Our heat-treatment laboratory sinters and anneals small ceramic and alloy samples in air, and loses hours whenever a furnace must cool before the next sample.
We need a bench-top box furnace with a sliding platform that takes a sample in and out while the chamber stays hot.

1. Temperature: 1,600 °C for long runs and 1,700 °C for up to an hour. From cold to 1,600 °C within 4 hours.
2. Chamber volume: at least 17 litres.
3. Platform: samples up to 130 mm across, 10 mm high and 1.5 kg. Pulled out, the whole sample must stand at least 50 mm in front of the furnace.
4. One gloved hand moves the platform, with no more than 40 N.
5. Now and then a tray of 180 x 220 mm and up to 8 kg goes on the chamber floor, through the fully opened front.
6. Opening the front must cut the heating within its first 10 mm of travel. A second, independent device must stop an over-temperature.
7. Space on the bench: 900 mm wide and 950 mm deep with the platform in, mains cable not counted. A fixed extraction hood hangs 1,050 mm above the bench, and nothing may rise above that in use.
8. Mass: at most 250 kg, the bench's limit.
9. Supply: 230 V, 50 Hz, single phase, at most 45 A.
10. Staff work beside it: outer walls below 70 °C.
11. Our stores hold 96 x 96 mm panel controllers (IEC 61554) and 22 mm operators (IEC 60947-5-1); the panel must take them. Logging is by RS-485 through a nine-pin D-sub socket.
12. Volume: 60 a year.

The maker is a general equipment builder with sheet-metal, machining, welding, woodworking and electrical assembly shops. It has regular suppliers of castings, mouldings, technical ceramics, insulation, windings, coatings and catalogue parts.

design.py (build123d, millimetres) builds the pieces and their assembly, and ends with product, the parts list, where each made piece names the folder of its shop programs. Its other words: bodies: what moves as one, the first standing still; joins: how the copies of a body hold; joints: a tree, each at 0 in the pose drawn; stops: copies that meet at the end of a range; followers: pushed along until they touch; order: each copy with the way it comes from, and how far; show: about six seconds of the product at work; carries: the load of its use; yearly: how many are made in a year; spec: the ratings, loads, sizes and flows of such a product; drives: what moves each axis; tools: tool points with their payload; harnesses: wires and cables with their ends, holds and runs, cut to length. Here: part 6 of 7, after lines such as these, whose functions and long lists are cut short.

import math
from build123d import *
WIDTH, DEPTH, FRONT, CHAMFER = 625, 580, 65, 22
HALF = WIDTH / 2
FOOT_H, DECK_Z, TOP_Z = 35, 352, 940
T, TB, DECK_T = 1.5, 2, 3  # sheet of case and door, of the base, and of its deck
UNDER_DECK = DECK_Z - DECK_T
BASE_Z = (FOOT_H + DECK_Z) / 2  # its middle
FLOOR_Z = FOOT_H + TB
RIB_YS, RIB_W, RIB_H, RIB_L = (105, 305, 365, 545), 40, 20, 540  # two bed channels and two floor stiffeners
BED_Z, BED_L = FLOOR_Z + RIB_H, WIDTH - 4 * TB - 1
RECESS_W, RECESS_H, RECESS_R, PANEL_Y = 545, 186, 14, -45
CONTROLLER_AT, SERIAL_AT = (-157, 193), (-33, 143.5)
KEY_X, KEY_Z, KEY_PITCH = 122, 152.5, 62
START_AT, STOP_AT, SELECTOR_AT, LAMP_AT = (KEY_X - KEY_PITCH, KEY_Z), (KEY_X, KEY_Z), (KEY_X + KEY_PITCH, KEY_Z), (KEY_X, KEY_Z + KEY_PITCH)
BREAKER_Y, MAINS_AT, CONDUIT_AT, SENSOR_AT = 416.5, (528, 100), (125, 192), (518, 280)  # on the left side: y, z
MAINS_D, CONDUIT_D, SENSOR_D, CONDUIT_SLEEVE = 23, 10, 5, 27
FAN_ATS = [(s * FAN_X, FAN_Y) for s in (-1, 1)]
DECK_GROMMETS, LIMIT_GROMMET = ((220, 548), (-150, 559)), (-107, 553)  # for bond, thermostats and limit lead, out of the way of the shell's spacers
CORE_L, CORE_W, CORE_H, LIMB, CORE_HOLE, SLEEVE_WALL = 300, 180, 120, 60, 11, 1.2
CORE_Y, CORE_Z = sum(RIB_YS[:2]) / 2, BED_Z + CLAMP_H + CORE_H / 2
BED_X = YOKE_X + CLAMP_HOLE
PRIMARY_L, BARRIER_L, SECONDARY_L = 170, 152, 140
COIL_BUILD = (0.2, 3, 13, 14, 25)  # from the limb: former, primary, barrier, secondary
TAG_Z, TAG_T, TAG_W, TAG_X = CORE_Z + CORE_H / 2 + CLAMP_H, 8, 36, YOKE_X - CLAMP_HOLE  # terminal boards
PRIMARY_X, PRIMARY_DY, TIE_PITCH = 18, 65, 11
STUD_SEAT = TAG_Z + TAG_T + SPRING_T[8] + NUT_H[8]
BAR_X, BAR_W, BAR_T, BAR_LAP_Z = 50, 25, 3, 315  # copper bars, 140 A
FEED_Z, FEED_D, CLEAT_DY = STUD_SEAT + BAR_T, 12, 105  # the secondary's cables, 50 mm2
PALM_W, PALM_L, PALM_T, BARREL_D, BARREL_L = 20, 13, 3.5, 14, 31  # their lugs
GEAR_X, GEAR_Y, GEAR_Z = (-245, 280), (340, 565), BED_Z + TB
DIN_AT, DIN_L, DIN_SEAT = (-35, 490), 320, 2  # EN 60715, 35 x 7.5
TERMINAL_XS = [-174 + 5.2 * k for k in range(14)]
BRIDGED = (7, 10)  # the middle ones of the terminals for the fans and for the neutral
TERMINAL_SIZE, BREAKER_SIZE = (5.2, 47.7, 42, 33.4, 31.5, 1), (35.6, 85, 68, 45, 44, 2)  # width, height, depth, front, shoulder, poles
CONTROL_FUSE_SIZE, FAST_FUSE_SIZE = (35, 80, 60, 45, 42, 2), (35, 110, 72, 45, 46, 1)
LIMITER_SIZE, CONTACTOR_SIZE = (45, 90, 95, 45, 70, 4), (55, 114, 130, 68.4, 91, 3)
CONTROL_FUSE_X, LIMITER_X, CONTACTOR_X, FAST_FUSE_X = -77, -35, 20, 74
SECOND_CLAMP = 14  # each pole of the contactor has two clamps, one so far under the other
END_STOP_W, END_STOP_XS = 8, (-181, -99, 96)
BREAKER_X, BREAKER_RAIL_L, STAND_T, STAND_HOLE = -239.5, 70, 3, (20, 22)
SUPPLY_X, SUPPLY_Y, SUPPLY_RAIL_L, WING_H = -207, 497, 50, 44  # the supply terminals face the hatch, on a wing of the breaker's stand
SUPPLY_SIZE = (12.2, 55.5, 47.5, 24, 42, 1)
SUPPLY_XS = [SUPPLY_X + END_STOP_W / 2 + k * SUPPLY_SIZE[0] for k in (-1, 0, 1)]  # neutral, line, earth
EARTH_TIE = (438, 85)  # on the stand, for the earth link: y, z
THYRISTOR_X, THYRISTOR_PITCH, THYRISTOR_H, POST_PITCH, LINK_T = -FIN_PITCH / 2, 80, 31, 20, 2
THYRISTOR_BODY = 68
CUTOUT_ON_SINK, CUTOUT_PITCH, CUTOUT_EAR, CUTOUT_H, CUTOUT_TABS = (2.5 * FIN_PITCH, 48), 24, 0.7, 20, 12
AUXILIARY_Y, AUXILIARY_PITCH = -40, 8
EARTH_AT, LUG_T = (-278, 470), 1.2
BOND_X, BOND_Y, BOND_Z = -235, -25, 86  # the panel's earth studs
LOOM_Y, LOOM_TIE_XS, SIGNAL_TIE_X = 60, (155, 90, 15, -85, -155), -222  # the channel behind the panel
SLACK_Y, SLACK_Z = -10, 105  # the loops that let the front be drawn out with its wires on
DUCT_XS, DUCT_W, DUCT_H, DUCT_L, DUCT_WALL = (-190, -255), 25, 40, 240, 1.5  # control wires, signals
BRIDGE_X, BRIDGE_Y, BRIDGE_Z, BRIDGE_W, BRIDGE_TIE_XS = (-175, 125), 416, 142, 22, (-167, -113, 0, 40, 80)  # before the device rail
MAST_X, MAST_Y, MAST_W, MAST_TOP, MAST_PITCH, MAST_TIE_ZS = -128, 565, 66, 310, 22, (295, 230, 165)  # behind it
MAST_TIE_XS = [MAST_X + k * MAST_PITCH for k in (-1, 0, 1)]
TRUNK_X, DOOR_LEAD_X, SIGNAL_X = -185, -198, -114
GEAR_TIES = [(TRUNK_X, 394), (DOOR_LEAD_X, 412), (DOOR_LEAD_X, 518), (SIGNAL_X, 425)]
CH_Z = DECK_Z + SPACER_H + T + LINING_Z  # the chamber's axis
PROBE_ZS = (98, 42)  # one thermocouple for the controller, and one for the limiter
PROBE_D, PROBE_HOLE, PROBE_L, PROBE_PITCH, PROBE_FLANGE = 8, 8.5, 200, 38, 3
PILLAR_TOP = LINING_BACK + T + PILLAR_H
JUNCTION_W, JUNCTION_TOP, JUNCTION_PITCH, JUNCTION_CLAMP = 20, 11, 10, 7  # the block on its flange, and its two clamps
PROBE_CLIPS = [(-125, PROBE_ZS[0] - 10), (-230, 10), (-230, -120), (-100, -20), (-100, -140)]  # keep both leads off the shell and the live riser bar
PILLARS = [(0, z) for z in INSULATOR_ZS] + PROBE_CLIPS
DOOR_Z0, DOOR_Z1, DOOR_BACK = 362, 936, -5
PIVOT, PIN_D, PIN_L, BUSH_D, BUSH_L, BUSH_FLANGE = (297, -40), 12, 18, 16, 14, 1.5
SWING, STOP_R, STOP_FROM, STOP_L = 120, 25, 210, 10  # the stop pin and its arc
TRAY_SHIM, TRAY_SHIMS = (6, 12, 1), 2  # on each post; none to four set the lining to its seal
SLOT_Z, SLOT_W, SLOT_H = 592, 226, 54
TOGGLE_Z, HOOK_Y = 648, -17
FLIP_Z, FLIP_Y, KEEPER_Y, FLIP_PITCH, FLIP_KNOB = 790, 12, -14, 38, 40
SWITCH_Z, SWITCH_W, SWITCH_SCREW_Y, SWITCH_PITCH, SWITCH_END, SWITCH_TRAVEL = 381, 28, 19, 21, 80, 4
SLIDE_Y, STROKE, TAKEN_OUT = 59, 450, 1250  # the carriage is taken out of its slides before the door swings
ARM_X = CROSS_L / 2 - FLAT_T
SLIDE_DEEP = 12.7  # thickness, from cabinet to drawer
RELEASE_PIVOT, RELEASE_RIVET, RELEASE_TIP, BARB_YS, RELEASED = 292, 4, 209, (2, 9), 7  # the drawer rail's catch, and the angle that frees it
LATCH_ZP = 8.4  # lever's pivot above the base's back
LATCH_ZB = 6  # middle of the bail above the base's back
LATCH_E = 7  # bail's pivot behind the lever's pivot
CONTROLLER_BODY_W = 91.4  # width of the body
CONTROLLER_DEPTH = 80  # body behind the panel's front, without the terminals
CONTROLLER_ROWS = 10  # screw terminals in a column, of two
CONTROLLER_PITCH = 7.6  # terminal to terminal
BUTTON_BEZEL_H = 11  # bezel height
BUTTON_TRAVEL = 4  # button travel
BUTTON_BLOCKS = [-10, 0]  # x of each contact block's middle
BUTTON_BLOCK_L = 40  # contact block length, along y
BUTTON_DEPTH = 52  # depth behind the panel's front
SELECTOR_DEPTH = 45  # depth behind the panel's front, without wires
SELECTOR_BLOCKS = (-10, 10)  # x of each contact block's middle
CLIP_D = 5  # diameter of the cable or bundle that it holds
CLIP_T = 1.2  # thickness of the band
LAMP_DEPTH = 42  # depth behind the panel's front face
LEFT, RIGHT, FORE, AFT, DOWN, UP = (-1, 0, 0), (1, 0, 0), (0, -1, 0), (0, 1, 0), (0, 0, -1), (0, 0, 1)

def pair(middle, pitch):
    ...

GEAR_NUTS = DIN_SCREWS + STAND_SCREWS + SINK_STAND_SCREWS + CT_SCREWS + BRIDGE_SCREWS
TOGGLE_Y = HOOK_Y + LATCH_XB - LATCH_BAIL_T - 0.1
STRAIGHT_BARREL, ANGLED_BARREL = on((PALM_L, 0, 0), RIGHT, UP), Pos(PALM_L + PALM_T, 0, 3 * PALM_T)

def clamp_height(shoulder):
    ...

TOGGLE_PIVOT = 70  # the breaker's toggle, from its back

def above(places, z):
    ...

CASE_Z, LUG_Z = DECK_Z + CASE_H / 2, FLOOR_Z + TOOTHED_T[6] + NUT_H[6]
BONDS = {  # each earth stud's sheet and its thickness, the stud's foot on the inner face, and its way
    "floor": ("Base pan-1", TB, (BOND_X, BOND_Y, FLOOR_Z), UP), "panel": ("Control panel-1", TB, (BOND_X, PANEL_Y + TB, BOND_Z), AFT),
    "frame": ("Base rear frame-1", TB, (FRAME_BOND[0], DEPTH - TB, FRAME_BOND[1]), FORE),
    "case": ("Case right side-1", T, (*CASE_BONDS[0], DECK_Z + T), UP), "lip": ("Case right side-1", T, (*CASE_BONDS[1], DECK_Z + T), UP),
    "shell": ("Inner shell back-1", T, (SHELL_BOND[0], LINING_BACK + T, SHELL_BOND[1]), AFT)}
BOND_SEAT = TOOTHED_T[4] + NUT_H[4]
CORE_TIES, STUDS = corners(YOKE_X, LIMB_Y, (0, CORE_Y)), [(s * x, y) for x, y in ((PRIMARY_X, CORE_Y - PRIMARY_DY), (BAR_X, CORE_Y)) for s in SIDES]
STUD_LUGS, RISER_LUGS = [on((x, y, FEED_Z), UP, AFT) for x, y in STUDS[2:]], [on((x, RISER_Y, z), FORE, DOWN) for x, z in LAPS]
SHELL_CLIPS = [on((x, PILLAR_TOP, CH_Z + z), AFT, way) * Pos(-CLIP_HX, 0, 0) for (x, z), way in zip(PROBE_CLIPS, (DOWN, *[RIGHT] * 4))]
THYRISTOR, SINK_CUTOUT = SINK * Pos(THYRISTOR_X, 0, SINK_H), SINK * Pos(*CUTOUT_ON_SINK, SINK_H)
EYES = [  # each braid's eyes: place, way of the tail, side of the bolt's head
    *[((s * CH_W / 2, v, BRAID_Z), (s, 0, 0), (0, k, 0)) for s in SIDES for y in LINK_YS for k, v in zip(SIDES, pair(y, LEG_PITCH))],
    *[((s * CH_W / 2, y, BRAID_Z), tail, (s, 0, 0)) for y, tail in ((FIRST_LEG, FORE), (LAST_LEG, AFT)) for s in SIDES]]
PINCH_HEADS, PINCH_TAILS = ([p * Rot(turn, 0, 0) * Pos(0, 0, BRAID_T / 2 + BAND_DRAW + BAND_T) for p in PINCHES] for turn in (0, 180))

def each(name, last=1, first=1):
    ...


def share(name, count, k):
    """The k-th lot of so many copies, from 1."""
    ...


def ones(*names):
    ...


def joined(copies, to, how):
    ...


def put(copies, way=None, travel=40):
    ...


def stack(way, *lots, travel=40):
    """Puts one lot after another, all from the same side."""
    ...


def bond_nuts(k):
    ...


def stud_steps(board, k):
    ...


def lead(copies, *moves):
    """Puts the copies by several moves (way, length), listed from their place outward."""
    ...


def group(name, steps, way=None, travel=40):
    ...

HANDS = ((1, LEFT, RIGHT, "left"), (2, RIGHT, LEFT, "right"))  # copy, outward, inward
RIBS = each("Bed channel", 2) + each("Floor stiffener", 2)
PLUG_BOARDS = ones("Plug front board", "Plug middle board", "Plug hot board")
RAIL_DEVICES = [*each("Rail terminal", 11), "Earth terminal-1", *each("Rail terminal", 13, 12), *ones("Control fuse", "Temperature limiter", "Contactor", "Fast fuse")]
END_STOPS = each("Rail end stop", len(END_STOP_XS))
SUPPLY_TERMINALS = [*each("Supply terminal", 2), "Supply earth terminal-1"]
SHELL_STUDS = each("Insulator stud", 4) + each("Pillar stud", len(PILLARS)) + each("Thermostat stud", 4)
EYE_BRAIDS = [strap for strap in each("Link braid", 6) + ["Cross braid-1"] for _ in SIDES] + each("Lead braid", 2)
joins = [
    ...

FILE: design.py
    # Devices clip on their rails.
    *joined(RAIL_DEVICES + END_STOPS, "Device rail-1", "snap"), ["Breaker-1", "Breaker rail-1", "snap"], ["Selector contacts-1", "Selector barrel-1", "clamp"],
    *joined([*SUPPLY_TERMINALS, "Supply end stop-1"], "Supply rail-1", "snap"),
    *[[f"Terminal bridge-{n}", f"Rail terminal-{k}", "press"] for n, k in enumerate(BRIDGED, 1)],  # each plugs into the springs of three terminals
    ["Side grommet-1", "Base pan-1", "snap"], ["Rear grommet-1", "Case rear cover-1", "snap"], *[[f"Duct lid-{k}", f"Wiring duct-{k}", "snap"] for k in (1, 2)],
    *[[f"{a}-{k}", b.format(k), "glue"] for k in (1, 2) for a, b in (("Coil former", "Core-1"), ("Primary winding", "Coil former-{}"), ("Coil barrier", "Primary winding-{}"),
                                                                     ("Secondary winding", "Coil barrier-{}"))],
    *joined(["Core yoke-1", *each("Core sleeve", 2)], "Core-1", "glue"), *joined(each("Core sleeve", 4, 3), "Core yoke-1", "glue"),
    *[[strip, f"Secondary winding-{k}", "solder"] for k, tail in enumerate(ones("Front tail", "Rear tail"), 1) for strip in (tail, "Secondary link-1")],  # hard solder, by torch
    *joined(["Floor backing-1", *each("Outer backing", 2)], "Inner shell-1", "glue"), *joined(["Rear backing-1", *each("Wall backing", 2)], "Floor backing-1", "glue"),
    *joined(ones("Floor backing", "Rear board", "Throat frame") + each("Wall board", 2), "Hearth board-1", "glue"),
    *joined(["Roof backing-1", *each("Wall board", 2), *each("Roof hanger", 3)], "Roof board-1", "glue"),
    *joined(ones("Mouth frame", "Roof board", "Roof backing", "Floor backing") + each("Wall board", 2) + each("Wall backing", 2), "Throat frame-1", "glue"),
    *joined(ones("Door outer step", "Slot collar"), "Door lining-1", "glue"), ["Door inner step-1", "Door outer step-1", "glue"],
    *[[pin, board, "glue"] for pin in each("Lining pin", 4) for board in ones("Door lining", "Door inner step")],
    *joined(PLUG_BOARDS[:2], "Plug lower board-1", "glue"), [*PLUG_BOARDS[1:], "glue"],
    *[[f"{name}-{k}", f"Probe flange-{k}", "glue"] for k in (1, 2) for name in ("Thermocouple", "Junction block")],
    # Nothing is cemented to silicon carbide. Two bolts clamp each rod under its cap; with them slack, it draws out of socket and plug toward its hot end.
    ["Cross pin-1", "Plug pin-1", "press"],
    *[[copy, rod, "rests"] for rod in each("Support rod", 2) for copy in ("Baffle shelf-1", *each("Plate bearer", 2))],
    *[[saddle, under, "rests"] for saddle, under in zip(each("Parting saddle", 4), each("Plate bearer", 2) + 2 * ["Baffle shelf-1"])],
    *[[copy, saddle, "rests"] for copy, k in (("Sample plate-1", 1), ("Baffle-1", 2), ("Baffle-2", 2)) for saddle in share("Parting saddle", 2, k)],
    ["Supply sign-1", "Supply cover-1", "glue"], ["Door seal-1", "Door lining-1", "glue"], ["Hearth plate-1", "Hearth board-1", "rests"], *[[f"Hanger clip-{k}", f"Roof hanger-{k}", "snap"] for k in (1, 2, 3)],
    # Each element hangs by its holder, which lies on the cap of its plug.
    *joined(each("Plug cap", 8), "Roof backing-1", "rests"), *[[f"Element plug-{k}", f"Plug cap-{k}", "glue"] for k in range(1, 9)],
    *[[half, f"Plug cap-{k}", "rests"] for k in range(1, 9) for half in share("Element holder", 2, k)],
    *[[f"Contact clamp-{k}", strap, "clamp"] for k, strap in enumerate(EYE_BRAIDS, 1)],
    *[[f"Link braid-{3 * row + k}", f"Contact tip-{8 * row + 2 * k + n}", "clamp"] for row in (0, 1) for k in (1, 2, 3) for n in (0, 1)],
    *[[strap, f"Contact tip-{k}", "clamp"] for strap, k in (("Cross braid-1", 1), ("Cross braid-1", 9), ("Lead braid-1", 8), ("Lead braid-2", 16))],
]

base_steps = [
    put("Base pan-1"), put(each("Deck nut", 6), DOWN, 10),
    *[step for k in (4, 3, 2, 1) for step in group(f"rib {k}", [put(RIBS[k - 1]), put(share("Bed nut", 2, k) + share("Duct nut", 2, k) * (k < 3), DOWN)], FORE, DEPTH + FRONT)],
    put("Loom channel-1", UP),
    put(ones("Earth stud", "Bond stud"), DOWN), put(each("Foot pad", 4), UP), lead("Foot channel-1", (UP, 30), (FORE, 120)),
    *group("rear frame", [put("Base rear frame-1"), put(["Clip nut-1", *each("Hatch nut", 6)], FORE), put("Bond stud-3", AFT)], AFT),
    put(each("Foot", 4), DOWN), *stack(UP, "Earth toothed washer-1", "Earth nut-1"), *bond_nuts(1), *bond_nuts(3),
]
panel_steps = [
    put("Control panel-1"), put("Bond stud-2", FORE), *bond_nuts(2),
    put(ones("Controller", "Controller window", "Controller digits", "Controller terminals"), FORE, 100), put("Controller clamp-1", AFT, 100),
    put("Serial socket-1", FORE), put(each("Jack screw", 2), FORE), put(each("Jack nut", 2), AFT),
    put(ones("Lamp body", "Lamp lens", "Lamp terminals"), FORE, 60), put("Lamp nut-1", AFT, 60),
    *[step for key, part in (("Start", "button"), ("Stop", "button"), ("Selector", "knob"))
      for step in (put(ones(f"{key} barrel", f"{key} {part}"), FORE), put(f"{key} nut-1", AFT), put(f"{key} contacts-1", AFT))],
]
front_steps = [
    put("Base front-1"), *stack(AFT, each("Front boss", 4), "Recess frame-1"), *group("panel", panel_steps, AFT, 60),
    *[step for k, _, inward, hand in HANDS for step in group(f"{hand} bracket", [put(f"Panel bracket-{k}"), put(share("Bracket nut", 2, k), inward)], AFT)],
    put(each("Panel screw", 4), AFT),
]
secondary_steps = [put(each("Secondary winding", 2)), put("Secondary link-1", DOWN), *group("tails", [*stud_steps("Terminal board-1", 2), put(ones("Front tail", "Rear tail"), UP)], UP)]
transformer_steps = [
    put("Core-1"),
    *[step for k in (1, 2) for step in group(f"coil {k}", [put(f"Coil former-{k}"), *stack(RIGHT, f"Primary winding-{k}", f"Coil barrier-{k}", travel=200)], RIGHT, 200)],
    *group("secondary", secondary_steps, RIGHT, 200),
    put("Core yoke-1", RIGHT), put(each("Core clamp", 2), DOWN), put(each("Core sleeve", 4), UP, 130), *[put(f"Core clamp-{k + 2}", out, 80) for k, out, *_ in HANDS],
    *group("primary board", stud_steps("Primary board-1", 1), UP), *stack(UP, "Cleat board-1", each("Board washer", 6), each("Board bolt", 6)),
    *[lead(lot, (DOWN, 10), (way, 140)) for name in ("Board lock washer", "Board nut") for lot, way in ((each(name, 4), FORE), (each(name, 6, 5), AFT))],
    *stack(UP, each("Core washer", 4), each("Core bolt", 4), travel=190), *stack(DOWN, each("Core washer", 8, 5), each("Core lock washer", 4), each("Core nut", 4), travel=50),
]
gear_steps = [
    put("Gear plate-1"), put(each("Gear plate nut", len(GEAR_NUTS)) + each("Standoff", 4) + each("Mast stud", 2), DOWN),
    *group("sink stand", [put("Sink stand-1"), put(each("Sink nut", 4), FORE)], UP), put(ones("Device rail", "Current transformer", "Trigger board"), UP),
    put(each("Device rail screw", 2) + each("Device screw", 4) + each("Trigger screw", 4), UP),
    *stack(AFT, "Heat sink-1", each("Device screw", 8, 5), ones("Thyristor module", "Sink thermostat"), each("Thyristor lock washer", 2),
           each("Thyristor screw", 2) + each("Thermostat screw", 2), "Thyristor link-1"),
    *[step for k in (1, 2, 3) for step in group(f"post screw {k}", [put(f"Post screw-{k}"), put(f"Thyristor lock washer-{k + 2}", FORE)], AFT)],
    *stack(UP, RAIL_DEVICES[::2], RAIL_DEVICES[1::2], END_STOPS, each("Terminal bridge", 2)),
    *stack(UP, ones("Loom bridge", "Loom mast"), each("Bridge screw", 2) + each("Mast lock washer", 2), each("Mast nut", 2)),
]
breaker_steps = [put("Breaker stand-1"), put(each("Stand nut", 2), RIGHT), put(each("Supply rail nut", 4), FORE, 20), *stack(AFT, "Supply rail-1", each("Supply rail screw", 2)),
                 *stack(LEFT, "Breaker rail-1", each("Breaker rail screw", 2), ones("Breaker", "Breaker toggle"))]
deck_steps = [
    put("Deck-1"), put(each("Deck channel", 3), DOWN), *group("lower hinge", [put("Lower hinge plate-1"), put(ones("Lower pivot pin", "Door stop pin"), UP)], UP),
    put(each("Bushing nut", 2), DOWN), *stack(UP, each("Fan nut", 8), ones("Bushing plate", "Limit grommet") + each("Deck grommet", 2), each("Bushing screw", 2)),
    *[put([f"Fan frame-{k}", f"Fan rotor-{k}"], DOWN) for k in (1, 2)], *stack(DOWN, each("Fan guard", 2), each("Fan screw", 8), travel=60),
]
case_steps = [
    put("Case front-1"),
    *[step for k, out, inward, hand in HANDS for step in group(f"{hand} side", [
        put(f"Case {hand} side-1"), put(share("Top nut", 2, k), DOWN, 10), put(share("Rear nut", 3, k), FORE, 10), put(share("Box nut", 6, k), inward),
        put(share("Wall stiffener", 2, k), inward, 70), put(each("Case nut", 6), inward) if hand == "left" else put(["Hinge backing-1", *each("Bond stud", 5, 4)], DOWN)], AFT)],
    put("Case rear rail-1", AFT), *bond_nuts(4), *bond_nuts(5),
]
chamber_steps = [
    put("Inner shell-1"), put(each("Shell spacer", 4), DOWN),
    *group("shell back", [put("Inner shell back-1"), put(["Bond stud-6", *SHELL_STUDS], FORE)], AFT), *bond_nuts(6),
    *stack(AFT, ones("Fan thermostat", "Shell thermostat"), each("Thermostat nut", 4)),
    *[put(copies, UP, 500) for copies in ("Floor backing-1", each("Outer backing", 2), each("Wall backing", 2), "Rear backing-1", "Hearth board-1", "Rear board-1",
                                          each("Wall board", 2), "Hearth plate-1")],
    *group("roof", [put("Roof board-1"), put("Roof backing-1", UP), put(each("Roof hanger", 3), DOWN, 130)], UP, 150),
    put("Throat frame-1", FORE, 130), put("Mouth frame-1", FORE, 80),
    *[step for k in (1, 2) for step in group(f"tie {k}", [put(f"Roof tie-{k}"), put(share("Beam stud", 2, k) + share("Shield stud", 2, k), DOWN),
                                                          *[put(copy, way) for copy, way in zip(share("Tie nut", 2, k), (RIGHT, LEFT))]], UP)],
    *[put(share("Tie screw", 2, k), out) for k, out, *_ in HANDS],
    *group("beam", [put("Roof beam-1"), put("Insulator stud-5", FORE)], UP),
    *stack(UP, each("Beam lock washer", 4), each("Beam nut", 4), each("Hanger washer", 3)), put(each("Hanger clip", 3), FORE),
]
door_steps = [
    put("Door skin-1"), put(each("Door nut", 4), RIGHT), *stack(AFT, each("Door stile", 2), ["Shut stop-1", *each("Door post", 4)], travel=70),
    *group("door bottom", [put("Door bottom-1"), *stack(UP, "Stop plate-1", "Pivot boss-1")], DOWN),
    *group("door top", [put("Door top-1"), *stack(DOWN, "Pivot doubler-1", "Pivot boss-2")], UP),
    put("Pivot bush-1", DOWN), put("Pivot bush-2", UP), put("Door handle-1", FORE),
    put("Catch nut plate-1", AFT), *stack(LEFT, "Catch plate-1", each("Catch screw", 2)),
    *stack(AFT, each("Handle screw", 2), *[share("Tray shim", 4, k + 1) for k in range(TRAY_SHIMS)], "Lining tray-1", "Door lining-1", "Door inner plate-1", each("Tray screw", 4),
           "Door seal-1", each("Lining pin", 4), "Door outer step-1", "Door inner step-1", travel=100),
    put("Slot collar-1", FORE), *stack(LEFT, ones("Keeper", "Striker"), each("Keeper screw", 2) + each("Striker screw", 2)),
]
carriage_steps = [
    put("Crossbar-1"), put("Crossbar rib-1", FORE), put(["Pull loop-1", *each("Guard post", 4)], FORE), *group("plug pin", [put("Plug pin-1"), put("Cross pin-1", RIGHT)], AFT),
    *stack(AFT, each("Rod socket", 2) + each("Carriage arm", 2), each("Crossbar tube", 2), travel=60), put(each("Gusset", 2), UP),
    *[step for k, out, inward, _ in HANDS for step in (put(f"Arm rib-{k}", out), *stack(inward, [f"Slide drawer rail-{k}", f"Slide catch-{k}"], share("Arm screw", 3, k)))],
    *[step for k in (1, 2) for step in group(f"rod {k}", [put(f"Support rod-{k}"), put(f"Rod packing-{k}", FORE, 60)], UP)],
    put(each("Socket cap", 2), UP), *stack(DOWN, each("Disc spring stack", 4), each("Socket bolt", 4)),
    put("Plug lower board-1", DOWN), *stack(UP, *PLUG_BOARDS),
    *stack(UP, ["Baffle shelf-1", *each("Plate bearer", 2)], each("Parting saddle", 4), ["Sample plate-1", *each("Baffle", 2)]),
    *stack(FORE, "Crossbar guard-1", each("Guard screw", 4), travel=90),
]


def element_steps(k):
    left, right = share("Element holder", 2, k)
    return group(f"element {k}", [put([f"Heating element-{k}", *share("Cold end", 2, k), *share("Contact tip", 2, k)]),
                                  *group(f"plug {k}", [put(f"Plug cap-{k}"), put(f"Element plug-{k}", DOWN)], UP, 220), put(left, LEFT), put(right, RIGHT),
                                  *stack(RIGHT, f"Holder plate-{k}", f"Holder bolt-{k}", travel=50),
                                  *stack(LEFT, f"Holder plate-{k + 8}", f"Holder lock washer-{k}", f"Holder nut-{k}")], UP, 470)


def pinch_steps(k):
    head, tail = (tuple(Plane(places[k - 1]).z_dir) for places in (PINCH_HEADS, PINCH_TAILS))
    return [put(f"Pinch bolt-{k}", head, 18), *stack(tail, f"Pinch lock washer-{k}", f"Pinch nut-{k}", travel=12)]


def rail_box_steps(k, out, inward, hand):
    walls = [step for n, way in zip((2 * k - 1, 2 * k), (UP, DOWN) if hand == "right" else (DOWN, UP))
             for step in group(f"wall {n}", [put(f"Rail box wall-{n}"), put(share("Lid nut", 2, n), inward, 10)], way)]
    return [*group(f"{hand} rail box", [put(f"Rail carrier-{k}"), put(share("Carrier nut", 3, k), inward), *walls, put(f"Rail box front-{k}", FORE),
                                        put(f"Rail box end-{k}", AFT)], out),
            put(share("Box screw", 6, k), out), put(f"Slide shim-{k}", out, 60),
            put([f"Slide {part}-{k}" for part in ("fixed rail", "middle rail", "guide", "buffer")], out, 60),
            put(share("Carrier screw", 3, k), out, 60), put(f"Rail box lid-{k}", out), put(share("Lid screw", 4, k), out)]


order = [
    *base_steps,
    *group("front", front_steps, FORE, 120), *[put(share("Side screw", 2, k), out) for k, out, *_ in HANDS],
    *group("switchgear", gear_steps, UP, 320), *stack(UP, each("Bed toothed washer", 8, 5), each("Gear plate screw", 4)),
    # The breaker gets its four fine-stranded links on the bench. The mains cable goes to the supply terminals, whose screws face the hatch.
    {"group": "breaker", "steps": breaker_steps}, lead("@breaker", (RIGHT, 26), (UP, 100), (RIGHT, 20), (UP, 220)), put(each("Stand screw", 2), UP),
    *stack(AFT, "Supply end stop-1", *SUPPLY_TERMINALS, travel=100),
    *group("transformer", transformer_steps, UP, 320),
    *[lead(each(name, 4)[k - 1::2], (UP, 20), (out, 40), (UP, 300)) for name in ("Bed toothed washer", "Transformer bolt") for k, out, *_ in HANDS],
    *stack(UP, each("Wiring duct", 2), each("Duct screw", 4), travel=300),
    *stack(UP, each("Stud lug", 2), each("Terminal washer", 4), each("Terminal lock washer", 8, 5), each("Terminal nut", 8, 5), travel=80),
    put(ones("Mains gland", "Conduit gland", "Side grommet"), LEFT), lead(ones("Mains gland nut", "Conduit gland nut"), (RIGHT, 30), (UP, 300)),
    *stack(UP, "Earth lock washer-1", "Earth nut-2", each("Duct lid", 2), travel=320),
    *group("supply cover", [put("Supply cover-1"), put("Supply sign-1", AFT)], AFT, 100), put(each("Supply cover screw", 2), AFT, 100),
    *group("deck", deck_steps, UP, 60), *group("case", case_steps, UP),
    *[lead(share(name, 3, k), (UP, 20), (inward, 60), (UP, 620)) for name in ("Case toothed washer", "Deck screw") for k, _, inward, _ in HANDS],

    # The chamber is slung on to a lift table, and slides from there on to the deck.
    *group("chamber", chamber_steps, AFT, 620), *[lead(each(name, 4), (DOWN, 55), (AFT, 560)) for name in ("Shell toothed washer", "Shell bolt")],
    put(each("Pillar", len(PILLARS)) + each("Insulator", 5), AFT), *group("probe bridge", [put("Probe bridge-1"), put(each("Probe stud", 4), FORE)], AFT),
    *stack(AFT, each("Probe clip", len(PROBE_CLIPS)), each("Pillar screw", len(PILLARS))),
    *[put([f"{name}-{k}" for name in ("Thermocouple", "Probe flange", "Junction block", "Junction terminals")], AFT, PROBE_L + 40) for k in (1, 2)],
    *stack(AFT, each("Probe lock washer", 4), each("Probe nut", 4)),
    put(each("Riser bar", 2), UP, 660), *stack(AFT, each("Riser lock washer", 4), each("Riser bolt", 4)),
    *[lead(lot, (FORE, 28), (RIGHT, 30), (DOWN, 45), (AFT, 120)) for lot in (each("Riser lug", 2), each("Lap washer", 2), each("Lap bolt", 2))],
    *[lead(lot, (AFT, 17.5), (DOWN, 45), (AFT, 60)) for lot in (each("Lap washer", 4, 3), each("Lap lock washer", 2), each("Lap nut", 2))],
    *[step for k in range(1, 9) for step in element_steps(k)],
    *stack(UP, each("Link braid", 6) + ["Cross braid-1"] + each("Lead braid", 2), each("Contact clamp", len(EYES))),
    *[step for k in range(1, len(EYES) + 1) for step in pinch_steps(k)], *stack(AFT, "Braid washer-1", "Braid lock washer-1", "Braid bolt-1"),
    *stack(AFT, each("Lead washer", 2), each("Lead bolt", 2)), *stack(FORE, each("Lead washer", 4, 3), each("Lead lock washer", 2), each("Lead nut", 2)),
    *stack(UP, each("Shield post", 4), "Terminal shield-1", each("Shield screw", 4), travel=120),
    put("Thrust washer-1", UP), {"group": "door", "steps": door_steps},
    {"put": ["@door"], "turn": {"at": (*PIVOT, 0), "axis": UP, "angle": 90}, "from": UP, "travel": 40},
    *group("upper hinge", [put("Upper hinge plate-1"), put("Pivot pin-1", DOWN)], UP), put(each("Hinge screw", 2), UP),
    put("Toggle latch base-1", LEFT), put(each("Toggle screw", 2), LEFT), lead(ones("Toggle latch lever", "Toggle latch bail"), (FORE, 5), (LEFT, 40)),
    put(ones("Flip latch base", "Flip latch bar"), UP), put(each("Flip screw", 2), LEFT),
    *stack(LEFT, ones("Door switch", "Switch plunger"), "Switch cover-1", each("Cover toothed washer", 2), each("Switch screw", 2)),
    *[step for hand in HANDS for step in rail_box_steps(*hand)],
    *group("carriage", carriage_steps, FORE, 720),
    *stack(AFT, "Lead clip-1", "Clip screw-1"), lead("Case rear cover-1", (AFT, 2), (UP, 60), (AFT, 60)),
    put(["Rear grommet-1", *each("Rear screw", 6)], AFT),
    *group("top cover", [put("Top cover-1"), put(each("Cover rib", 2), DOWN)], UP), put(each("Top screw", 4), UP),
    *stack(AFT, "Base rear cover-1", each("Hatch screw", 6)),
]


def joint(name, kind, moves, at, axis, span=None, on="frame", **more):
    return {"name": name, "type": kind, "on": on, "moves": moves, "at": at, "axis": axis, **({"range": span} if span else {}), **more}


def panel_point(at):
    return (at[0], PANEL_Y - BUTTON_BEZEL_H, at[1])


UNLATCHED = {"flip latch": 180, "toggle latch": 130}
CATCHES_FREED, CATCHES_LET_GO = ({"left catch": angle, "right catch": angle} for angle in (RELEASED, 0))
joints = [
    joint("right slide", "slide", "right middle rail", (ARM_X - SLIDE_DEEP / 2, SLIDE_Y, SLOT_Z), FORE, [0, STROKE / 2]),
    joint("left slide", "slide", "left middle rail", (SLIDE_DEEP / 2 - ARM_X, SLIDE_Y, SLOT_Z), FORE, [0, STROKE / 2], after={"right slide": STROKE / 2}),
    joint("platform", "slide", "carriage", (ARM_X - SLIDE_DEEP / 2, SLIDE_Y, SLOT_Z), FORE, [0, TAKEN_OUT], "right middle rail", after=CATCHES_FREED, comes_out=True),
    *[joint(f"{hand} catch", "hinge", f"{hand} catch lever", (s * (ARM_X - 2), SLIDE_Y + RELEASE_PIVOT, SLOT_Z), inward, [0, RELEASED], "carriage")
      for _, (s, *_), inward, hand in HANDS],
    joint("door", "hinge", "door", (*PIVOT, DOOR_Z0), UP, [0, SWING], after={"platform": TAKEN_OUT, **UNLATCHED}),
    joint("toggle latch", "hinge", "toggle lever", (-HALF - LATCH_ZP, TOGGLE_Y, TOGGLE_Z), UP, [0, UNLATCHED["toggle latch"]]),
    joint("bail", "hinge", "toggle bail", (-HALF - LATCH_ZB, TOGGLE_Y + LATCH_E, TOGGLE_Z), DOWN, [0, UNLATCHED["toggle latch"]], "toggle lever"),
    joint("flip latch", "hinge", "flip bar", (-HALF - 6, FLIP_Y, FLIP_Z), LEFT, [0, UNLATCHED["flip latch"]], holds_by="hand"),
    joint("door switch", "slide", "plunger", (-HALF - SWITCH_W / 2, 0, SWITCH_Z), FORE, [0, SWITCH_TRAVEL]),
    *[joint(f"{hand} fan", "hinge", f"{hand} rotor", (*FAN_ATS[k - 1], UNDER_DECK), UP) for k, *_, hand in HANDS],
    joint("start", "slide", "start button", panel_point(START_AT), AFT, [0, BUTTON_TRAVEL]),
    joint("stop", "slide", "stop button", panel_point(STOP_AT), AFT, [0, BUTTON_TRAVEL]),
    joint("selector", "hinge", "selector knob", panel_point(SELECTOR_AT), FORE, [0, 90]),
    joint("breaker", "hinge", "breaker toggle", (BREAKER_X - DIN_SEAT - TOGGLE_PIVOT, BREAKER_Y, BASE_Z), FORE, [0, 60], holds_by=["Breaker-1", "Breaker toggle-1"]),
]


# ======== Wiring
# Supply: 230 V, single phase, 39 A, by the mains cable 3 x 10 mm2 to three terminals at the hatch; links lead on to the breaker, and to the earth stud in the base.
# Bonds lead on to panel, case, inner shell and fans; toothed washers earth gear plate, transformer, deck, rail boxes, fan guards and all covers.
# The door carries nothing electric, and has only the bare pins and bushes of its hinge for a bond.
# Power wires, 10 mm2 silicone (75 A) behind the 50 A breaker: contactor, fast fuse, current transformer, thyristors, primary; and the taps to the control fuses.
# Heating: up to 64 V and 140 A go by the secondary cables, the riser bars and the braids to eight elements in series.
# Control loom: 230 V behind two 2 A fuses and the selector, for lamp, controller and limiter. Two like wires in one clamp share a twin ferrule.
# Fans: by the selector's second contact, and by the fan thermostat for as long as the shell is hot.
# Coil circuit: stop button, controller alarm, door switch, the thermostats of heat sink and shell, limiter, start button or holding contact.
# The trigger board is fed beside the coil, so that each start begins its ramp from nothing.
# Signals: controller and limiter have a thermocouple and a lead each; 4-20 mA go to the trigger board, which fires the gates; RS-485 goes to the socket.
# Rail terminals: 1, 2 door switch; 3, 4 shell thermostat; 5 fused line; 6 to 8 fans; 9 to 11 fused neutral; earth; 12, 13 thermocouple.
def end(copy, by, out, pins):
    """Wire ends at the named points of one copy."""
    middle = tuple(sum(values) / len(pins) for values in zip(*pins.values()))
    return {"on": copy, "by": by, "at": middle, "out": out, "pins": {str(name): at for name, at in pins.items()}}


def clamp_at(x, size, way, pole=1, drop=0):
    """The mouth of a clamp at the front or the rear of a device on the long rail."""
    w, h, _, _, shoulder, poles = size
    return (x + w * ((pole - 0.5) / poles - 0.5), DIN_AT[1] + way[1] * h / 2, GEAR_Z + DIN_SEAT + clamp_height(shoulder) - drop)


def clamps(name, x, size, way, *poles, drop=0):
    return end(f"{name}-1", "ferrule", way, {k: clamp_at(x, size, way, k, drop) for k in poles})


def terminals(way, *numbers):
    return {f"t{k}": end(f"Rail terminal-{k}", "ferrule", way, {1: clamp_at(TERMINAL_XS[k - 1], TERMINAL_SIZE, way)}) for k in numbers}


def breaker_poles(way):
    w, h, _, _, shoulder, _ = BREAKER_SIZE
    return {net: end("Breaker-1", "ferrule", way, {1: (BREAKER_X - DIN_SEAT - clamp_height(shoulder), y, BASE_Z + way[2] * h / 2)}) for net, y in zip("LN", pair(BREAKER_Y, w / 2))}


def supply_clamps(way):
    _, h, _, _, shoulder, _ = SUPPLY_SIZE
    return {name: end(copy, "ferrule", way, {1: (x, SUPPLY_Y + DIN_SEAT + clamp_height(shoulder), BASE_Z + way[2] * h / 2)})
            for name, copy, x in zip(("neutral", "line", "earth"), SUPPLY_TERMINALS, SUPPLY_XS)}


def supply_link(k, finish, *via):
    """From the k-th supply terminal over the stand's arm, and down beside it; each link passes over and behind the one before."""
    y, z = LINK_DROP[1] + k * LINK_PITCH, LINK_DROP[2] + k * LINK_PITCH
    return dressed("terminal", (SUPPLY_XS[k], MAINS_AT[0], z), (LINK_DROP[0], y, z), (LINK_DROP[0], y, via[0][2]), *via, finish)


def behind_panel(name, at, depth, pins, by="ferrule"):
    return end(f"{name}-1", by, AFT, {pin: (at[0] + x, PANEL_Y + depth, at[1] + z) for pin, (x, z) in pins.items()})


def button_end(name, at):
    return behind_panel(f"{name} contacts", at, BUTTON_DEPTH, dict(zip(("1", "2", "X1", "X2"), [(x, z) for x in BUTTON_BLOCKS for z in pair(0, BUTTON_BLOCK_L - 12)])))


def selector_end(x, *pins):
    return behind_panel("Selector contacts", SELECTOR_AT, SELECTOR_DEPTH, {pin: (x, z) for pin, z in zip(pins, pair(0, 30))})


def point_of(place, *at):
    return tuple((place * Pos(*at)).position)


def tabs(name, place):
    return end(f"{name}-1", "spade 6.3", AFT, {k: point_of(place, x, 0, CUTOUT_H) for k, x in enumerate(pair(0, CUTOUT_TABS), 1)})


def gate_pins(**xs):
    return end("Thyristor module-1", "solder", DOWN, {pin: point_of(THYRISTOR, x, -THYRISTOR_BODY / 2, THYRISTOR_H - 7) for pin, x in xs.items()})


def probe_ends(k):
    """A thermocouple's clamps, and the start of its lead's jacket, short of the riser bar."""
    z = CH_Z + PROBE_ZS[k - 1]
    return {"probe": end(f"Junction terminals-{k}", "ferrule", LEFT, {pin: (-JUNCTION_CLAMP, JUNCTION_Y, v) for pin, v in enumerate(pair(z, JUNCTION_PITCH), 1)}),
            "head": {"by": "strip", "at": (-35, JUNCTION_Y, z), "along": RIGHT}}


def shell_clips(*numbers):
    places = above(SHELL_CLIPS, CLIP_T + CLIP_D / 2)
    return {f"shell{k}": {"by": f"Probe clip-{k}", "at": tuple(places[k - 1].position), "along": tuple(Plane(places[k - 1]).y_dir)} for k in numbers}


def probe_pair(name, plus, minus):
    """A twisted lead from a thermocouple to those two pins, in the colours of type B to IEC 60584-3."""
    cores = {f"{name}P": "grey", f"{name}M": "white"}
    return {"cables": [cable("2x0.34 twisted PTFE cable", SENSOR_D, "head", "strip", cores, 0.001)],
            "wires": wires(0.34, 0.001, "PTFE", **{net: (colour, f"probe.{k} head.{k}", f"strip.{k} {pin}") for k, ((net, colour), pin) in enumerate(zip(cores.items(), (plus, minus)), 1)})}


def later(entry, step):
    """An end or a hold that is closed at another step than its harness is laid."""
    return {**entry, "after": step}


def controller_end(side, row, *pins):
    """Screws of the left (-1) or right (1) column, from that row upward."""
    return behind_panel("Controller terminals", CONTROLLER_AT, CONTROLLER_DEPTH - 2,
                        {pin: (side * (CONTROLLER_BODY_W - 9) / 2, (k - (CONTROLLER_ROWS + 1) / 2) * CONTROLLER_PITCH) for k, pin in enumerate(pins, row)})


def ring(copy, d, at, out, axis=UP):
    return {"on": copy, "by": f"ring M{d}", "at": at, "out": out, "row": axis}


def lugged(lug, copy, barrel, **more):
    mouth = Plane(barrel * Pos(BARREL_D / 2, 0, BARREL_L))
    return {"on": copy, "drawn": lug, "by": "ring M8", "at": tuple(mouth.origin), "out": tuple(mouth.z_dir), **more}


def bond(name, after, length, via=(), grade="", **ways):
    """An earth wire between two of the studs, each with the way that its lug points. Without a length it is bent by hand along its points."""
    ends = {key: ring(f"Bond nut-{2 * k + 1}", 4, tuple(Vector(foot) + Vector(way) * BOND_SEAT), ways[key], way)
            for k, (key, (*_, foot, way)) in enumerate(BONDS.items()) if key in ways}
    first, second = ways
    course = [first, length, *via, second] if length else dressed(first, *via, second)
    return {"name": name, "after": after, "ends": ends, "runs": [course], "wires": wires(2.5, 0, grade, PE=("green-yellow", f"{first}.1 {second}.1"))}


def leads(copy, at, out, row=RIGHT, pitch=2.5):
    return {"on": copy, "by": "lead", "at": at, "out": out, "row": row, "pitch": pitch}


def primary_lead(k, side, y, way):
    return leads(f"Primary winding-{k}", (side * (PRIMARY_L + BARRIER_L) / 4, y, CORE_Z + way[2] * (CORE_H / 2 + COIL_BUILD[2])), way)


def trigger(ref, out):
    return {"board": "Trigger board-1", "ref": ref, "out": out}


def through_left(copy, at, out):
    return {"by": copy, "at": (-HALF - out, *at), "along": RIGHT}


def tie(copy, at, along):
    return {"tie": copy, "at": at, "along": along}


def pad(copy, at, along):
    return {"by": "tape", "on": copy, "at": at, "along": along}


def mast_ties(x, y):
    return {f"mast{k}": tie("Loom mast-1", (x, y, z), DOWN) for k, z in enumerate(MAST_TIE_ZS, 1)}


def fork(at, along):
    return {"at": at, "along": along}


def dressed(*via, **more):
    return {"via": list(via), "dressed": True, **more}


def covered(cover, *via):
    return {"via": list(via), "cover": cover}


def service_loop(x):
    return [(x, y, z) for y, z in ((LOOM_Y, SLACK_Z), (SLACK_Y, SLACK_Z), (SLACK_Y, ON_CHANNEL), (LOOM_Y, ON_CHANNEL))]


def panel_drop(start, x, z, finish, **more):
    """From a device's back straight out, down in a loop to the loom channel, and along it."""
    return dressed(start, (x, LOOM_Y, z), *service_loop(x), finish, **more)


def bridge_drop(k, finish, mouth):
    """From the bridge's k-th tie along the loom, and down to a clamp's mouth."""
    (x, y, z), start = mouth, BRIDGE_TIE_XS[k - 1]
    breakout = start + math.copysign(max(abs(x - start), 16), x - start)
    return dressed(f"bridge{k}", (breakout, ON_BRIDGE, BRIDGE_Z), (x, y - 22, BRIDGE_Z - 18), (x, y - 22, z), finish)


def wires(size, amps, grade="", **nets):
    """Each net: its colour, then strings of the pins that follow one another."""
    return [[net, a, b, f"{size} mm2 {colour} {grade}".strip(), amps] for net, (colour, *chains) in nets.items() for chain in chains for a, b in zip(chain.split(), chain.split()[1:])]


def cable(kind, d, start, finish, cores, amps):
    return {"kind": kind, "d": d, "from": start, "to": finish, "cores": [[net, str(k), str(k), colour, amps * (net != "PE")] for k, (net, colour) in enumerate(cores.items(), 1)]}


CONTACTOR, FAST_FUSE = ("Contactor", CONTACTOR_X, CONTACTOR_SIZE), ("Fast fuse", FAST_FUSE_X, FAST_FUSE_SIZE)
LIMITER, CONTROL_FUSE = ("Temperature limiter", LIMITER_X, LIMITER_SIZE), ("Control fuse", CONTROL_FUSE_X, CONTROL_FUSE_SIZE)
MAINS_GRADE = "600 V"  # for signal wires that lie near the mains
MAINS_CORES = {"L": "brown", "N": "blue", "PE": "green-yellow"}
LINK_DROP, LINK_PITCH = (-255, 468, 252), 16  # where the first supply link turns down, and the step to the next
JUNCTION_Y = PILLAR_TOP + TB + JUNCTION_TOP + JUNCTION_CLAMP / 2
ON_CHANNEL, IN_DUCT, ON_GEAR = BED_Z + 5.2, BED_Z + 9, GEAR_Z + 2.7  # heights of the bundles' middles
ON_BRIDGE, ON_MAST, ON_BOARD = BRIDGE_Y + 6, MAST_Y - STAND_T - 2.6, TAG_Z + TAG_T
FAN_LEAD_X, PROBE_LEAD_X, LIMIT_LEAD_X = MAST_TIE_XS
FAN_TERMINALS = (*range(3, 9), 10, 11)
POWER, POWER_R = (10, 39, "silicone"), 3.4
NEUTRAL_X, LINE_X = (clamp_at(*CONTACTOR[1:], FORE, pole)[0] for pole in (1, 3))
FUSE_XS = pair(CONTROL_FUSE_X, CONTROL_FUSE_SIZE[0] / 2)
LOWER_POST, UPPER_POST = point_of(THYRISTOR, 0, -POST_PITCH, THYRISTOR_H + LINK_T), point_of(THYRISTOR, 0, POST_PITCH, THYRISTOR_H)
SIGNAL_COLUMN, MAINS_COLUMN = pair(CONTROLLER_AT[0], CONTROLLER_BODY_W - 9)
harnesses = [
    {"name": "Primary leads", "after": "Core nut-1",  # both starts are linked at the left end; both finishes, at the right, go to the studs
     "ends": {"start1": primary_lead(1, -1, 165, DOWN), "start2": primary_lead(2, -1, 245, DOWN), "finish1": primary_lead(1, 1, 120, UP), "finish2": primary_lead(2, 1, 280, UP),
              **{hand: ring(f"Terminal bolt-{k}", 8, (*STUDS[k - 1], TAG_Z), FORE, DOWN) for k, *_, hand in HANDS}},
     "runs": [dressed("finish1", (80, 120, 257), (70, 88, 257), (PRIMARY_X, 88, 262), "right"),
              dressed("start1", (-80, 165, 67), (-80, 245, 67), "start2"),
              dressed("finish2", (80, 280, 253), (91, 235, 250), (91, 74, 250), (-PRIMARY_X, 74, 262), "left")],
     "wires": wires(*POWER, P1=("black", "finish1.1 right.1"), MID=("black", "start1.1 start2.1"), P2=("black", "finish2.1 left.1"))},
    *[{"name": f"{hand.title()} secondary cable", "after": "Earth nut-2",
       "ends": {"stud": lugged(f"Stud lug-{k}", ("Rear tail-1", "Front tail-1")[k - 1], STUD_LUGS[k - 1] * STRAIGHT_BARREL),
                "riser": lugged(f"Riser lug-{k}", f"Riser bar-{k}", RISER_LUGS[k - 1] * ANGLED_BARREL, after=f"Lap nut-{k}")},
       "holds": {"cleat": tie("Cleat board-1", (s * BAR_X, CORE_Y + CLEAT_DY, ON_BOARD + FEED_D / 2), AFT)},
       "runs": [["stud", 64, "cleat"], dressed("cleat", *[(s * BAR_X, y, z) for y, z in ((355, ON_BOARD + FEED_D / 2), (410, 258), (470, 291.5))], "riser")],  # the dip takes up the risers' growth
       "wires": wires(50, 140, "silicone", **{f"S{k}": ("black", "stud.1 riser.1")})} for k, (s, *_), _, hand in HANDS],
    {"name": "Mains cable", "after": "Mains gland nut-1",  # its earth core is the longest, and would be the last to tear off
     "ends": {"supply": {"by": "open", "at": (-542, MAINS_AT[0], 128), "out": (2, 0, -1)}, "strip": {"by": "strip", "at": (-275, *MAINS_AT), "along": RIGHT}, **supply_clamps(DOWN)},
     "holds": {"gland": through_left("Mains gland-1", MAINS_AT, 15)},
     "runs": [["supply", 220, (-489, MAINS_AT[0], 101), (-419, *MAINS_AT), "gland", 53, "strip"],
              *[dressed("strip", (x, MAINS_AT[0], z), name, cover="sleeve") for name, x, z in zip(supply_clamps(DOWN), SUPPLY_XS, (110, 100, 90))]],
     "cables": [cable("3x10 rubber cable", MAINS_D, "supply", "strip", MAINS_CORES, 39)],
     "wires": wires(10, 39, L=("brown", "strip.1 line.1"), N=("blue", "strip.2 neutral.1")) + wires(10, 0, PE=("green-yellow", "strip.3 earth.1"))},
    *[{"name": f"{name.title()} link", "after": "Breaker-1", "ends": {"terminal": later(supply_clamps(UP)[name], SUPPLY_TERMINALS[-1]), "breaker": breaker_poles(DOWN)[net]},
       "runs": [supply_link(k, "breaker", (*breaker_poles(DOWN)[net]["at"][:2], 118 - k * LINK_PITCH))], "wires": wires(*POWER, **{net: (MAINS_CORES[net], "terminal.1 breaker.1")})}
      for k, (name, net) in enumerate((("neutral", "N"), ("line", "L")))],
    {"name": "Earth link", "after": "Earth nut-2", "ends": {"terminal": supply_clamps(UP)["earth"], "stud": ring("Earth nut-1", 6, (*EARTH_AT, LUG_Z), FORE)},
     "holds": {"tie": tie("Breaker stand-1", (BREAKER_X - POWER_R, *EARTH_TIE), FORE)},
     "runs": [supply_link(2, "stud", (BREAKER_X - POWER_R, 460, EARTH_TIE[1]), "tie", (BREAKER_X - POWER_R, 405, EARTH_TIE[1]), (EARTH_AT[0], 405, 45))],
     "wires": wires(10, 0, "silicone", PE=("green-yellow", "terminal.1 stud.1"))},
    bond("Panel bond", "Earth nut-2", None, [(-135, BOND_Y, FLOOR_Z + 6), (-135, PANEL_Y + 8, BOND_Z)], floor=RIGHT, panel=RIGHT),
    bond("Case bond", "Shell bolt-1", 185, [(*DECK_GROMMETS[0], DECK_Z - 25), (*DECK_GROMMETS[0], DECK_Z + 12)], frame=LEFT, case=LEFT),
    bond("Shell bond", "Shell bolt-1", 100, grade="silicone", lip=LEFT, shell=DOWN),
    {"name": "Contactor feed", "after": "Breaker-1",
     "ends": {**breaker_poles(UP), **{f"pole{k}": later(clamps(*CONTACTOR, FORE, k), "Stand screw-1") for k in (1, 3)}},
     "holds": {"join": fork((-200, 416, 262), RIGHT), "part": fork((-55, 405, 200), RIGHT)},
     "runs": [dressed("L", (-271, 408, 262), "join"), dressed("N", (-271, 425, 262), "join"), dressed("join", (-165, 416, 262), (-90, 405, 200), "part", cover="ties"),
              dressed("part", (NEUTRAL_X, 405, 198), (NEUTRAL_X, 405, 117), "pole1"), dressed("part", (LINE_X, 405, 202), (LINE_X, 405, 117), "pole3")],
     "wires": wires(*POWER, L1=("brown", "L.1 pole3.3"), N=("blue", "N.1 pole1.1"))},
    {"name": "Control taps", "after": "Earth nut-2",
     "ends": {**{f"pole{k}": clamps(*CONTACTOR, FORE, k, drop=SECOND_CLAMP) for k in (1, 3)}, **{f"fuse{k}": clamps(*CONTROL_FUSE, FORE, k) for k in (1, 2)}},
     "runs": [dressed("pole3", (LINE_X, 392, 103), (FUSE_XS[0], 392, 90), "fuse1"), dressed("pole1", (NEUTRAL_X, 405, 103), (FUSE_XS[1], 405, 90), "fuse2")],
     "wires": wires(10, 1, "silicone", L1=("brown", "pole3.3 fuse1.1"), N=("blue", "pole1.1 fuse2.2"))},
    {"name": "Fuse feed", "after": "Earth nut-2",
     "ends": {"contactor": clamps(*CONTACTOR, AFT, 3), "fuse": clamps(*FAST_FUSE, AFT, 1)},
     "runs": [dressed("contactor", (LINE_X, 571, 117), (FAST_FUSE_X, 571, 92), "fuse")],
     "wires": wires(*POWER, L2=("brown", "contactor.3 fuse.1"))},
    {"name": "Thyristor feed", "after": "Earth nut-2",
     "ends": {"fuse": clamps(*FAST_FUSE, FORE, 1), "link": ring("Thyristor link-1", 5, LOWER_POST, LEFT, AFT)},
     "runs": [dressed("fuse", (FAST_FUSE_X, 365, 92), (135, 365, 92), (135, 365, LOWER_POST[2]), (135, LOWER_POST[1] + 2, LOWER_POST[2]), "link")],
     "wires": wires(*POWER, L3=("brown", "fuse.1 link.1"))},
    {"name": "Primary feed", "after": "Earth nut-2",
     "ends": {"post": ring("Thyristor module-1", 5, UPPER_POST, LEFT, AFT), "stud": ring("Terminal nut-2", 8, (*STUDS[1], STUD_SEAT), RIGHT)},
     "holds": {"tie": tie("Core clamp-4", (BED_X + 6, RIB_YS[1], TAG_Z + POWER_R), FORE)},
     "runs": [dressed("post", (135, UPPER_POST[1] + 2, UPPER_POST[2]), (135, 358, UPPER_POST[2]), (163, 355, 270), "tie", (163, 140, 287), "stud")],
     "wires": wires(*POWER, P1=("brown", "post.1 stud.1"))},
    {"name": "Primary return", "after": "Earth nut-2",
     "ends": {"contactor": clamps(*CONTACTOR, AFT, 1), "stud": ring("Terminal nut-1", 8, (*STUDS[0], STUD_SEAT), AFT)},
     "holds": {"cleat": tie("Cleat board-1", (0, CORE_Y + CLEAT_DY, ON_BOARD + POWER_R), FORE), "board": tie("Terminal board-1", (0, CORE_Y, ON_BOARD + POWER_R), FORE)},
     "runs": [dressed("contactor", (NEUTRAL_X, 571, 117), (NEUTRAL_X, 571, 190), (0, 355, ON_BOARD + POWER_R), "cleat", "board", "stud")],
     "wires": wires(*POWER, P2=("blue", "contactor.1 stud.1"))},
    {"name": "Control loom", "after": "Earth nut-2",
     "ends": {"selector": selector_end(SELECTOR_BLOCKS[0], 1, 2), "fans": selector_end(SELECTOR_BLOCKS[1], 3, 4),
              "start": button_end("Start", START_AT), "stop": button_end("Stop", STOP_AT),
              "lamp": behind_panel("Lamp terminals", LAMP_AT, LAMP_DEPTH - 5, {1: (-6, 0), 2: (6, 0)}), "controller": controller_end(1, 1, "L", "N", "AL1", "AL2"),
              **terminals(FORE, *range(1, 7), 9, 10, 11), "fuse": clamps(*CONTROL_FUSE, AFT, 1, 2), "board": trigger("J1", RIGHT),
              **{f"limiter{k}": clamps(*LIMITER, FORE, k) for k in (1, 2, 3, 4)}, "sink": tabs("Sink thermostat", SINK_CUTOUT),
              "coil": end("Contactor-1", "ferrule", UP, {pin: (CONTACTOR_X + AUXILIARY_PITCH * (k - 2.5), DIN_AT[1] + AUXILIARY_Y, GEAR_Z + DIN_SEAT + CONTACTOR_SIZE[4] + 5.5)
                                                         for k, pin in enumerate((21, 22, 13, 14, "A1", "A2"))})},
     "holds": {"keys": fork((KEY_X - 2, LOOM_Y, 125), DOWN), "blocks": fork((SELECTOR_AT[0], LOOM_Y, 125), DOWN), "gear": tie("Gear plate-1", (*GEAR_TIES[0], GEAR_Z + 5.2), AFT),
               **{f"tie{k}": tie("Loom channel-1", (x, LOOM_Y, ON_CHANNEL), LEFT) for k, x in enumerate(LOOM_TIE_XS, 1)},
               **{f"bridge{k}": tie("Loom bridge-1", (x, ON_BRIDGE, BRIDGE_Z), RIGHT) for k, x in enumerate(BRIDGE_TIE_XS, 1)},
               "pad": pad("Gear plate-1", (235, 440, ON_GEAR), RIGHT)},
     "runs": [*[dressed(name, (SELECTOR_AT[0] + x, LOOM_Y, KEY_Z), "blocks") for name, x in zip(("selector", "fans"), SELECTOR_BLOCKS)],
              dressed("blocks", *service_loop(SELECTOR_AT[0]), "tie1"), panel_drop("start", START_AT[0] - 5, KEY_Z, "tie3"), panel_drop("controller", MAINS_COLUMN, 170, "tie4"),
              dressed("lamp", (KEY_X, LOOM_Y, LAMP_AT[1]), "keys"), dressed("stop", (KEY_X - 5, LOOM_Y, KEY_Z), "keys", *service_loop(KEY_X - 2), "tie2"),
              dressed("tie1", "tie2", "tie3", "tie4", "tie5", cover="spiral"),
              {**dressed("tie5", (TRUNK_X, LOOM_Y, IN_DUCT), (TRUNK_X, GEAR_Y[0], IN_DUCT), "gear", cover="spiral"), "in": "Wiring duct-1"},
              dressed("gear", (TRUNK_X, ON_BRIDGE, GEAR_Z + 5.2), (TRUNK_X, ON_BRIDGE, BRIDGE_Z), "bridge1", cover="spiral"),
              dressed("bridge1", "bridge2", "bridge3", "bridge4", "bridge5"), dressed("gear", (TRUNK_X, 434, GEAR_Z + 5.2), (TERMINAL_XS[0], 444, 84), "t1"),
              *[bridge_drop(k, f"t{n}", clamp_at(TERMINAL_XS[n - 1], TERMINAL_SIZE, FORE)) for k, numbers in ((1, (6, 11)), (2, (2, 3, 4, 5, 9, 10))) for n in numbers],
              dressed("bridge2", (END_STOP_XS[1], ON_BRIDGE, BRIDGE_Z), (END_STOP_XS[1], 535, BRIDGE_Z), (CONTROL_FUSE_X, 560, BRIDGE_Z), (CONTROL_FUSE_X, 560, 90), "fuse"),
              *[bridge_drop(k, f"limiter{n}", clamp_at(*LIMITER[1:], FORE, n)) for n, k in enumerate((2, 2, 2, 3), 1)],
              dressed("bridge3", *[(CONTACTOR_X, y, z) for y, z in ((ON_BRIDGE, BRIDGE_Z), (ON_BRIDGE, 205), (DIN_AT[1] + AUXILIARY_Y, 205))], "coil"),
              dressed("bridge5", (100, ON_BRIDGE, BRIDGE_Z), (100, 440, 120), (100, 440, 88), (155, 440, 88), (180, 440, ON_GEAR), "pad", (270, 440, ON_GEAR), (296, 440, 74), (296, 519, 74), "board"),
              dressed("bridge5", (112, ON_BRIDGE, BRIDGE_Z), (112, 500, BRIDGE_Z), (112, 500, SINK_CUTOUT.position.Z), point_of(SINK_CUTOUT, 0, 0, 60), "sink", cover="sleeve")],
     "wires": wires(
         0.75, 1, LF=("red", "t5.1 fuse.1 selector.1 fans.3"), FAN=("red", "fans.4 t6.1"), LC=("red", "limiter1.1 selector.2 lamp.1 stop.1 controller.L coil.21"),
         NF=("blue", "fuse.2 t9.1 limiter2.2", "t11.1 controller.N lamp.2 stop.X2 start.X2", "coil.A2 t10.1 board.1"), RUN=("red", "stop.2 controller.AL1"),
         DOOR1=("red", "controller.AL2 t1.1"), DOOR2=("red", "t2.1 sink.1"), COOL=("red", "sink.2 t3.1"), AIRED=("red", "t4.1 limiter3.3"), SAFE=("red", "limiter4.4 coil.13 start.1"),
         COIL=("red", "coil.14 start.2 coil.A1 start.X1 board.2"), OFF=("red", "coil.22 stop.X1"))},
    {"name": "Signal loom", "after": "Earth nut-2",
     "ends": {"controller": controller_end(-1, 1, "TP", "TM", "OP", "OM"), **terminals(FORE, 12, 13), "board": trigger("J3", LEFT)},
     "holds": {"tie": tie("Loom channel-1", (SIGNAL_TIE_X, LOOM_Y, BED_Z + 3), LEFT), "fork": fork((SIGNAL_X - 25, 350, 76), RIGHT), "gear": tie("Gear plate-1", (*GEAR_TIES[3], ON_GEAR), AFT),
               "pad1": pad("Gear plate-1", (-50, 374, ON_GEAR), RIGHT), "pad2": pad("Gear plate-1", (40, 374, ON_GEAR), RIGHT), "pad3": pad("Gear plate-1", (130, 428, ON_GEAR), AFT)},
     "runs": [panel_drop("controller", SIGNAL_COLUMN, 170, "tie", cover="twisted"),
              {**dressed("tie", (DUCT_XS[1], LOOM_Y, IN_DUCT), (DUCT_XS[1], 320, IN_DUCT), (DUCT_XS[1], 350, 76), "fork", cover="twisted"), "in": "Wiring duct-2"},
              dressed("fork", (-105, 350, 76), (-75, 374, ON_GEAR), "pad1", "pad2", (130, 374, ON_GEAR), "pad3", (130, 448, ON_GEAR), (121, 468, 74), (121, 512, 74), "board", cover="twisted"),
              dressed("fork", (SIGNAL_X, 350, 76), (SIGNAL_X, 405, ON_GEAR), "gear", cover="twisted"), ["gear", 48, "t12"], ["gear", 49, "t13"]],
     "wires": wires(0.34, 0.02, MAINS_GRADE, TC1P=("grey", "t12.1 controller.TP"), TC1M=("white", "t13.1 controller.TM"),
                    DEMAND=("orange", "controller.OP board.1"), GND=("black", "controller.OM board.2"))},
    {"name": "Serial lead", "after": "Earth nut-2",
     "ends": {"controller": controller_end(1, 9, "A", "B"), "socket": behind_panel("Serial socket", SERIAL_AT, 9, {1: (5.5, 1.4), 2: (2.8, 1.4)}, "solder")},
     "runs": [dressed("controller", (MAINS_COLUMN, LOOM_Y, 223), (-90, LOOM_Y, 223), (-29, -10, 145), "socket", cover="twisted")],
     "wires": wires(0.34, 0.02, MAINS_GRADE, A=("green", "controller.A socket.1"), B=("white", "controller.B socket.2"))},
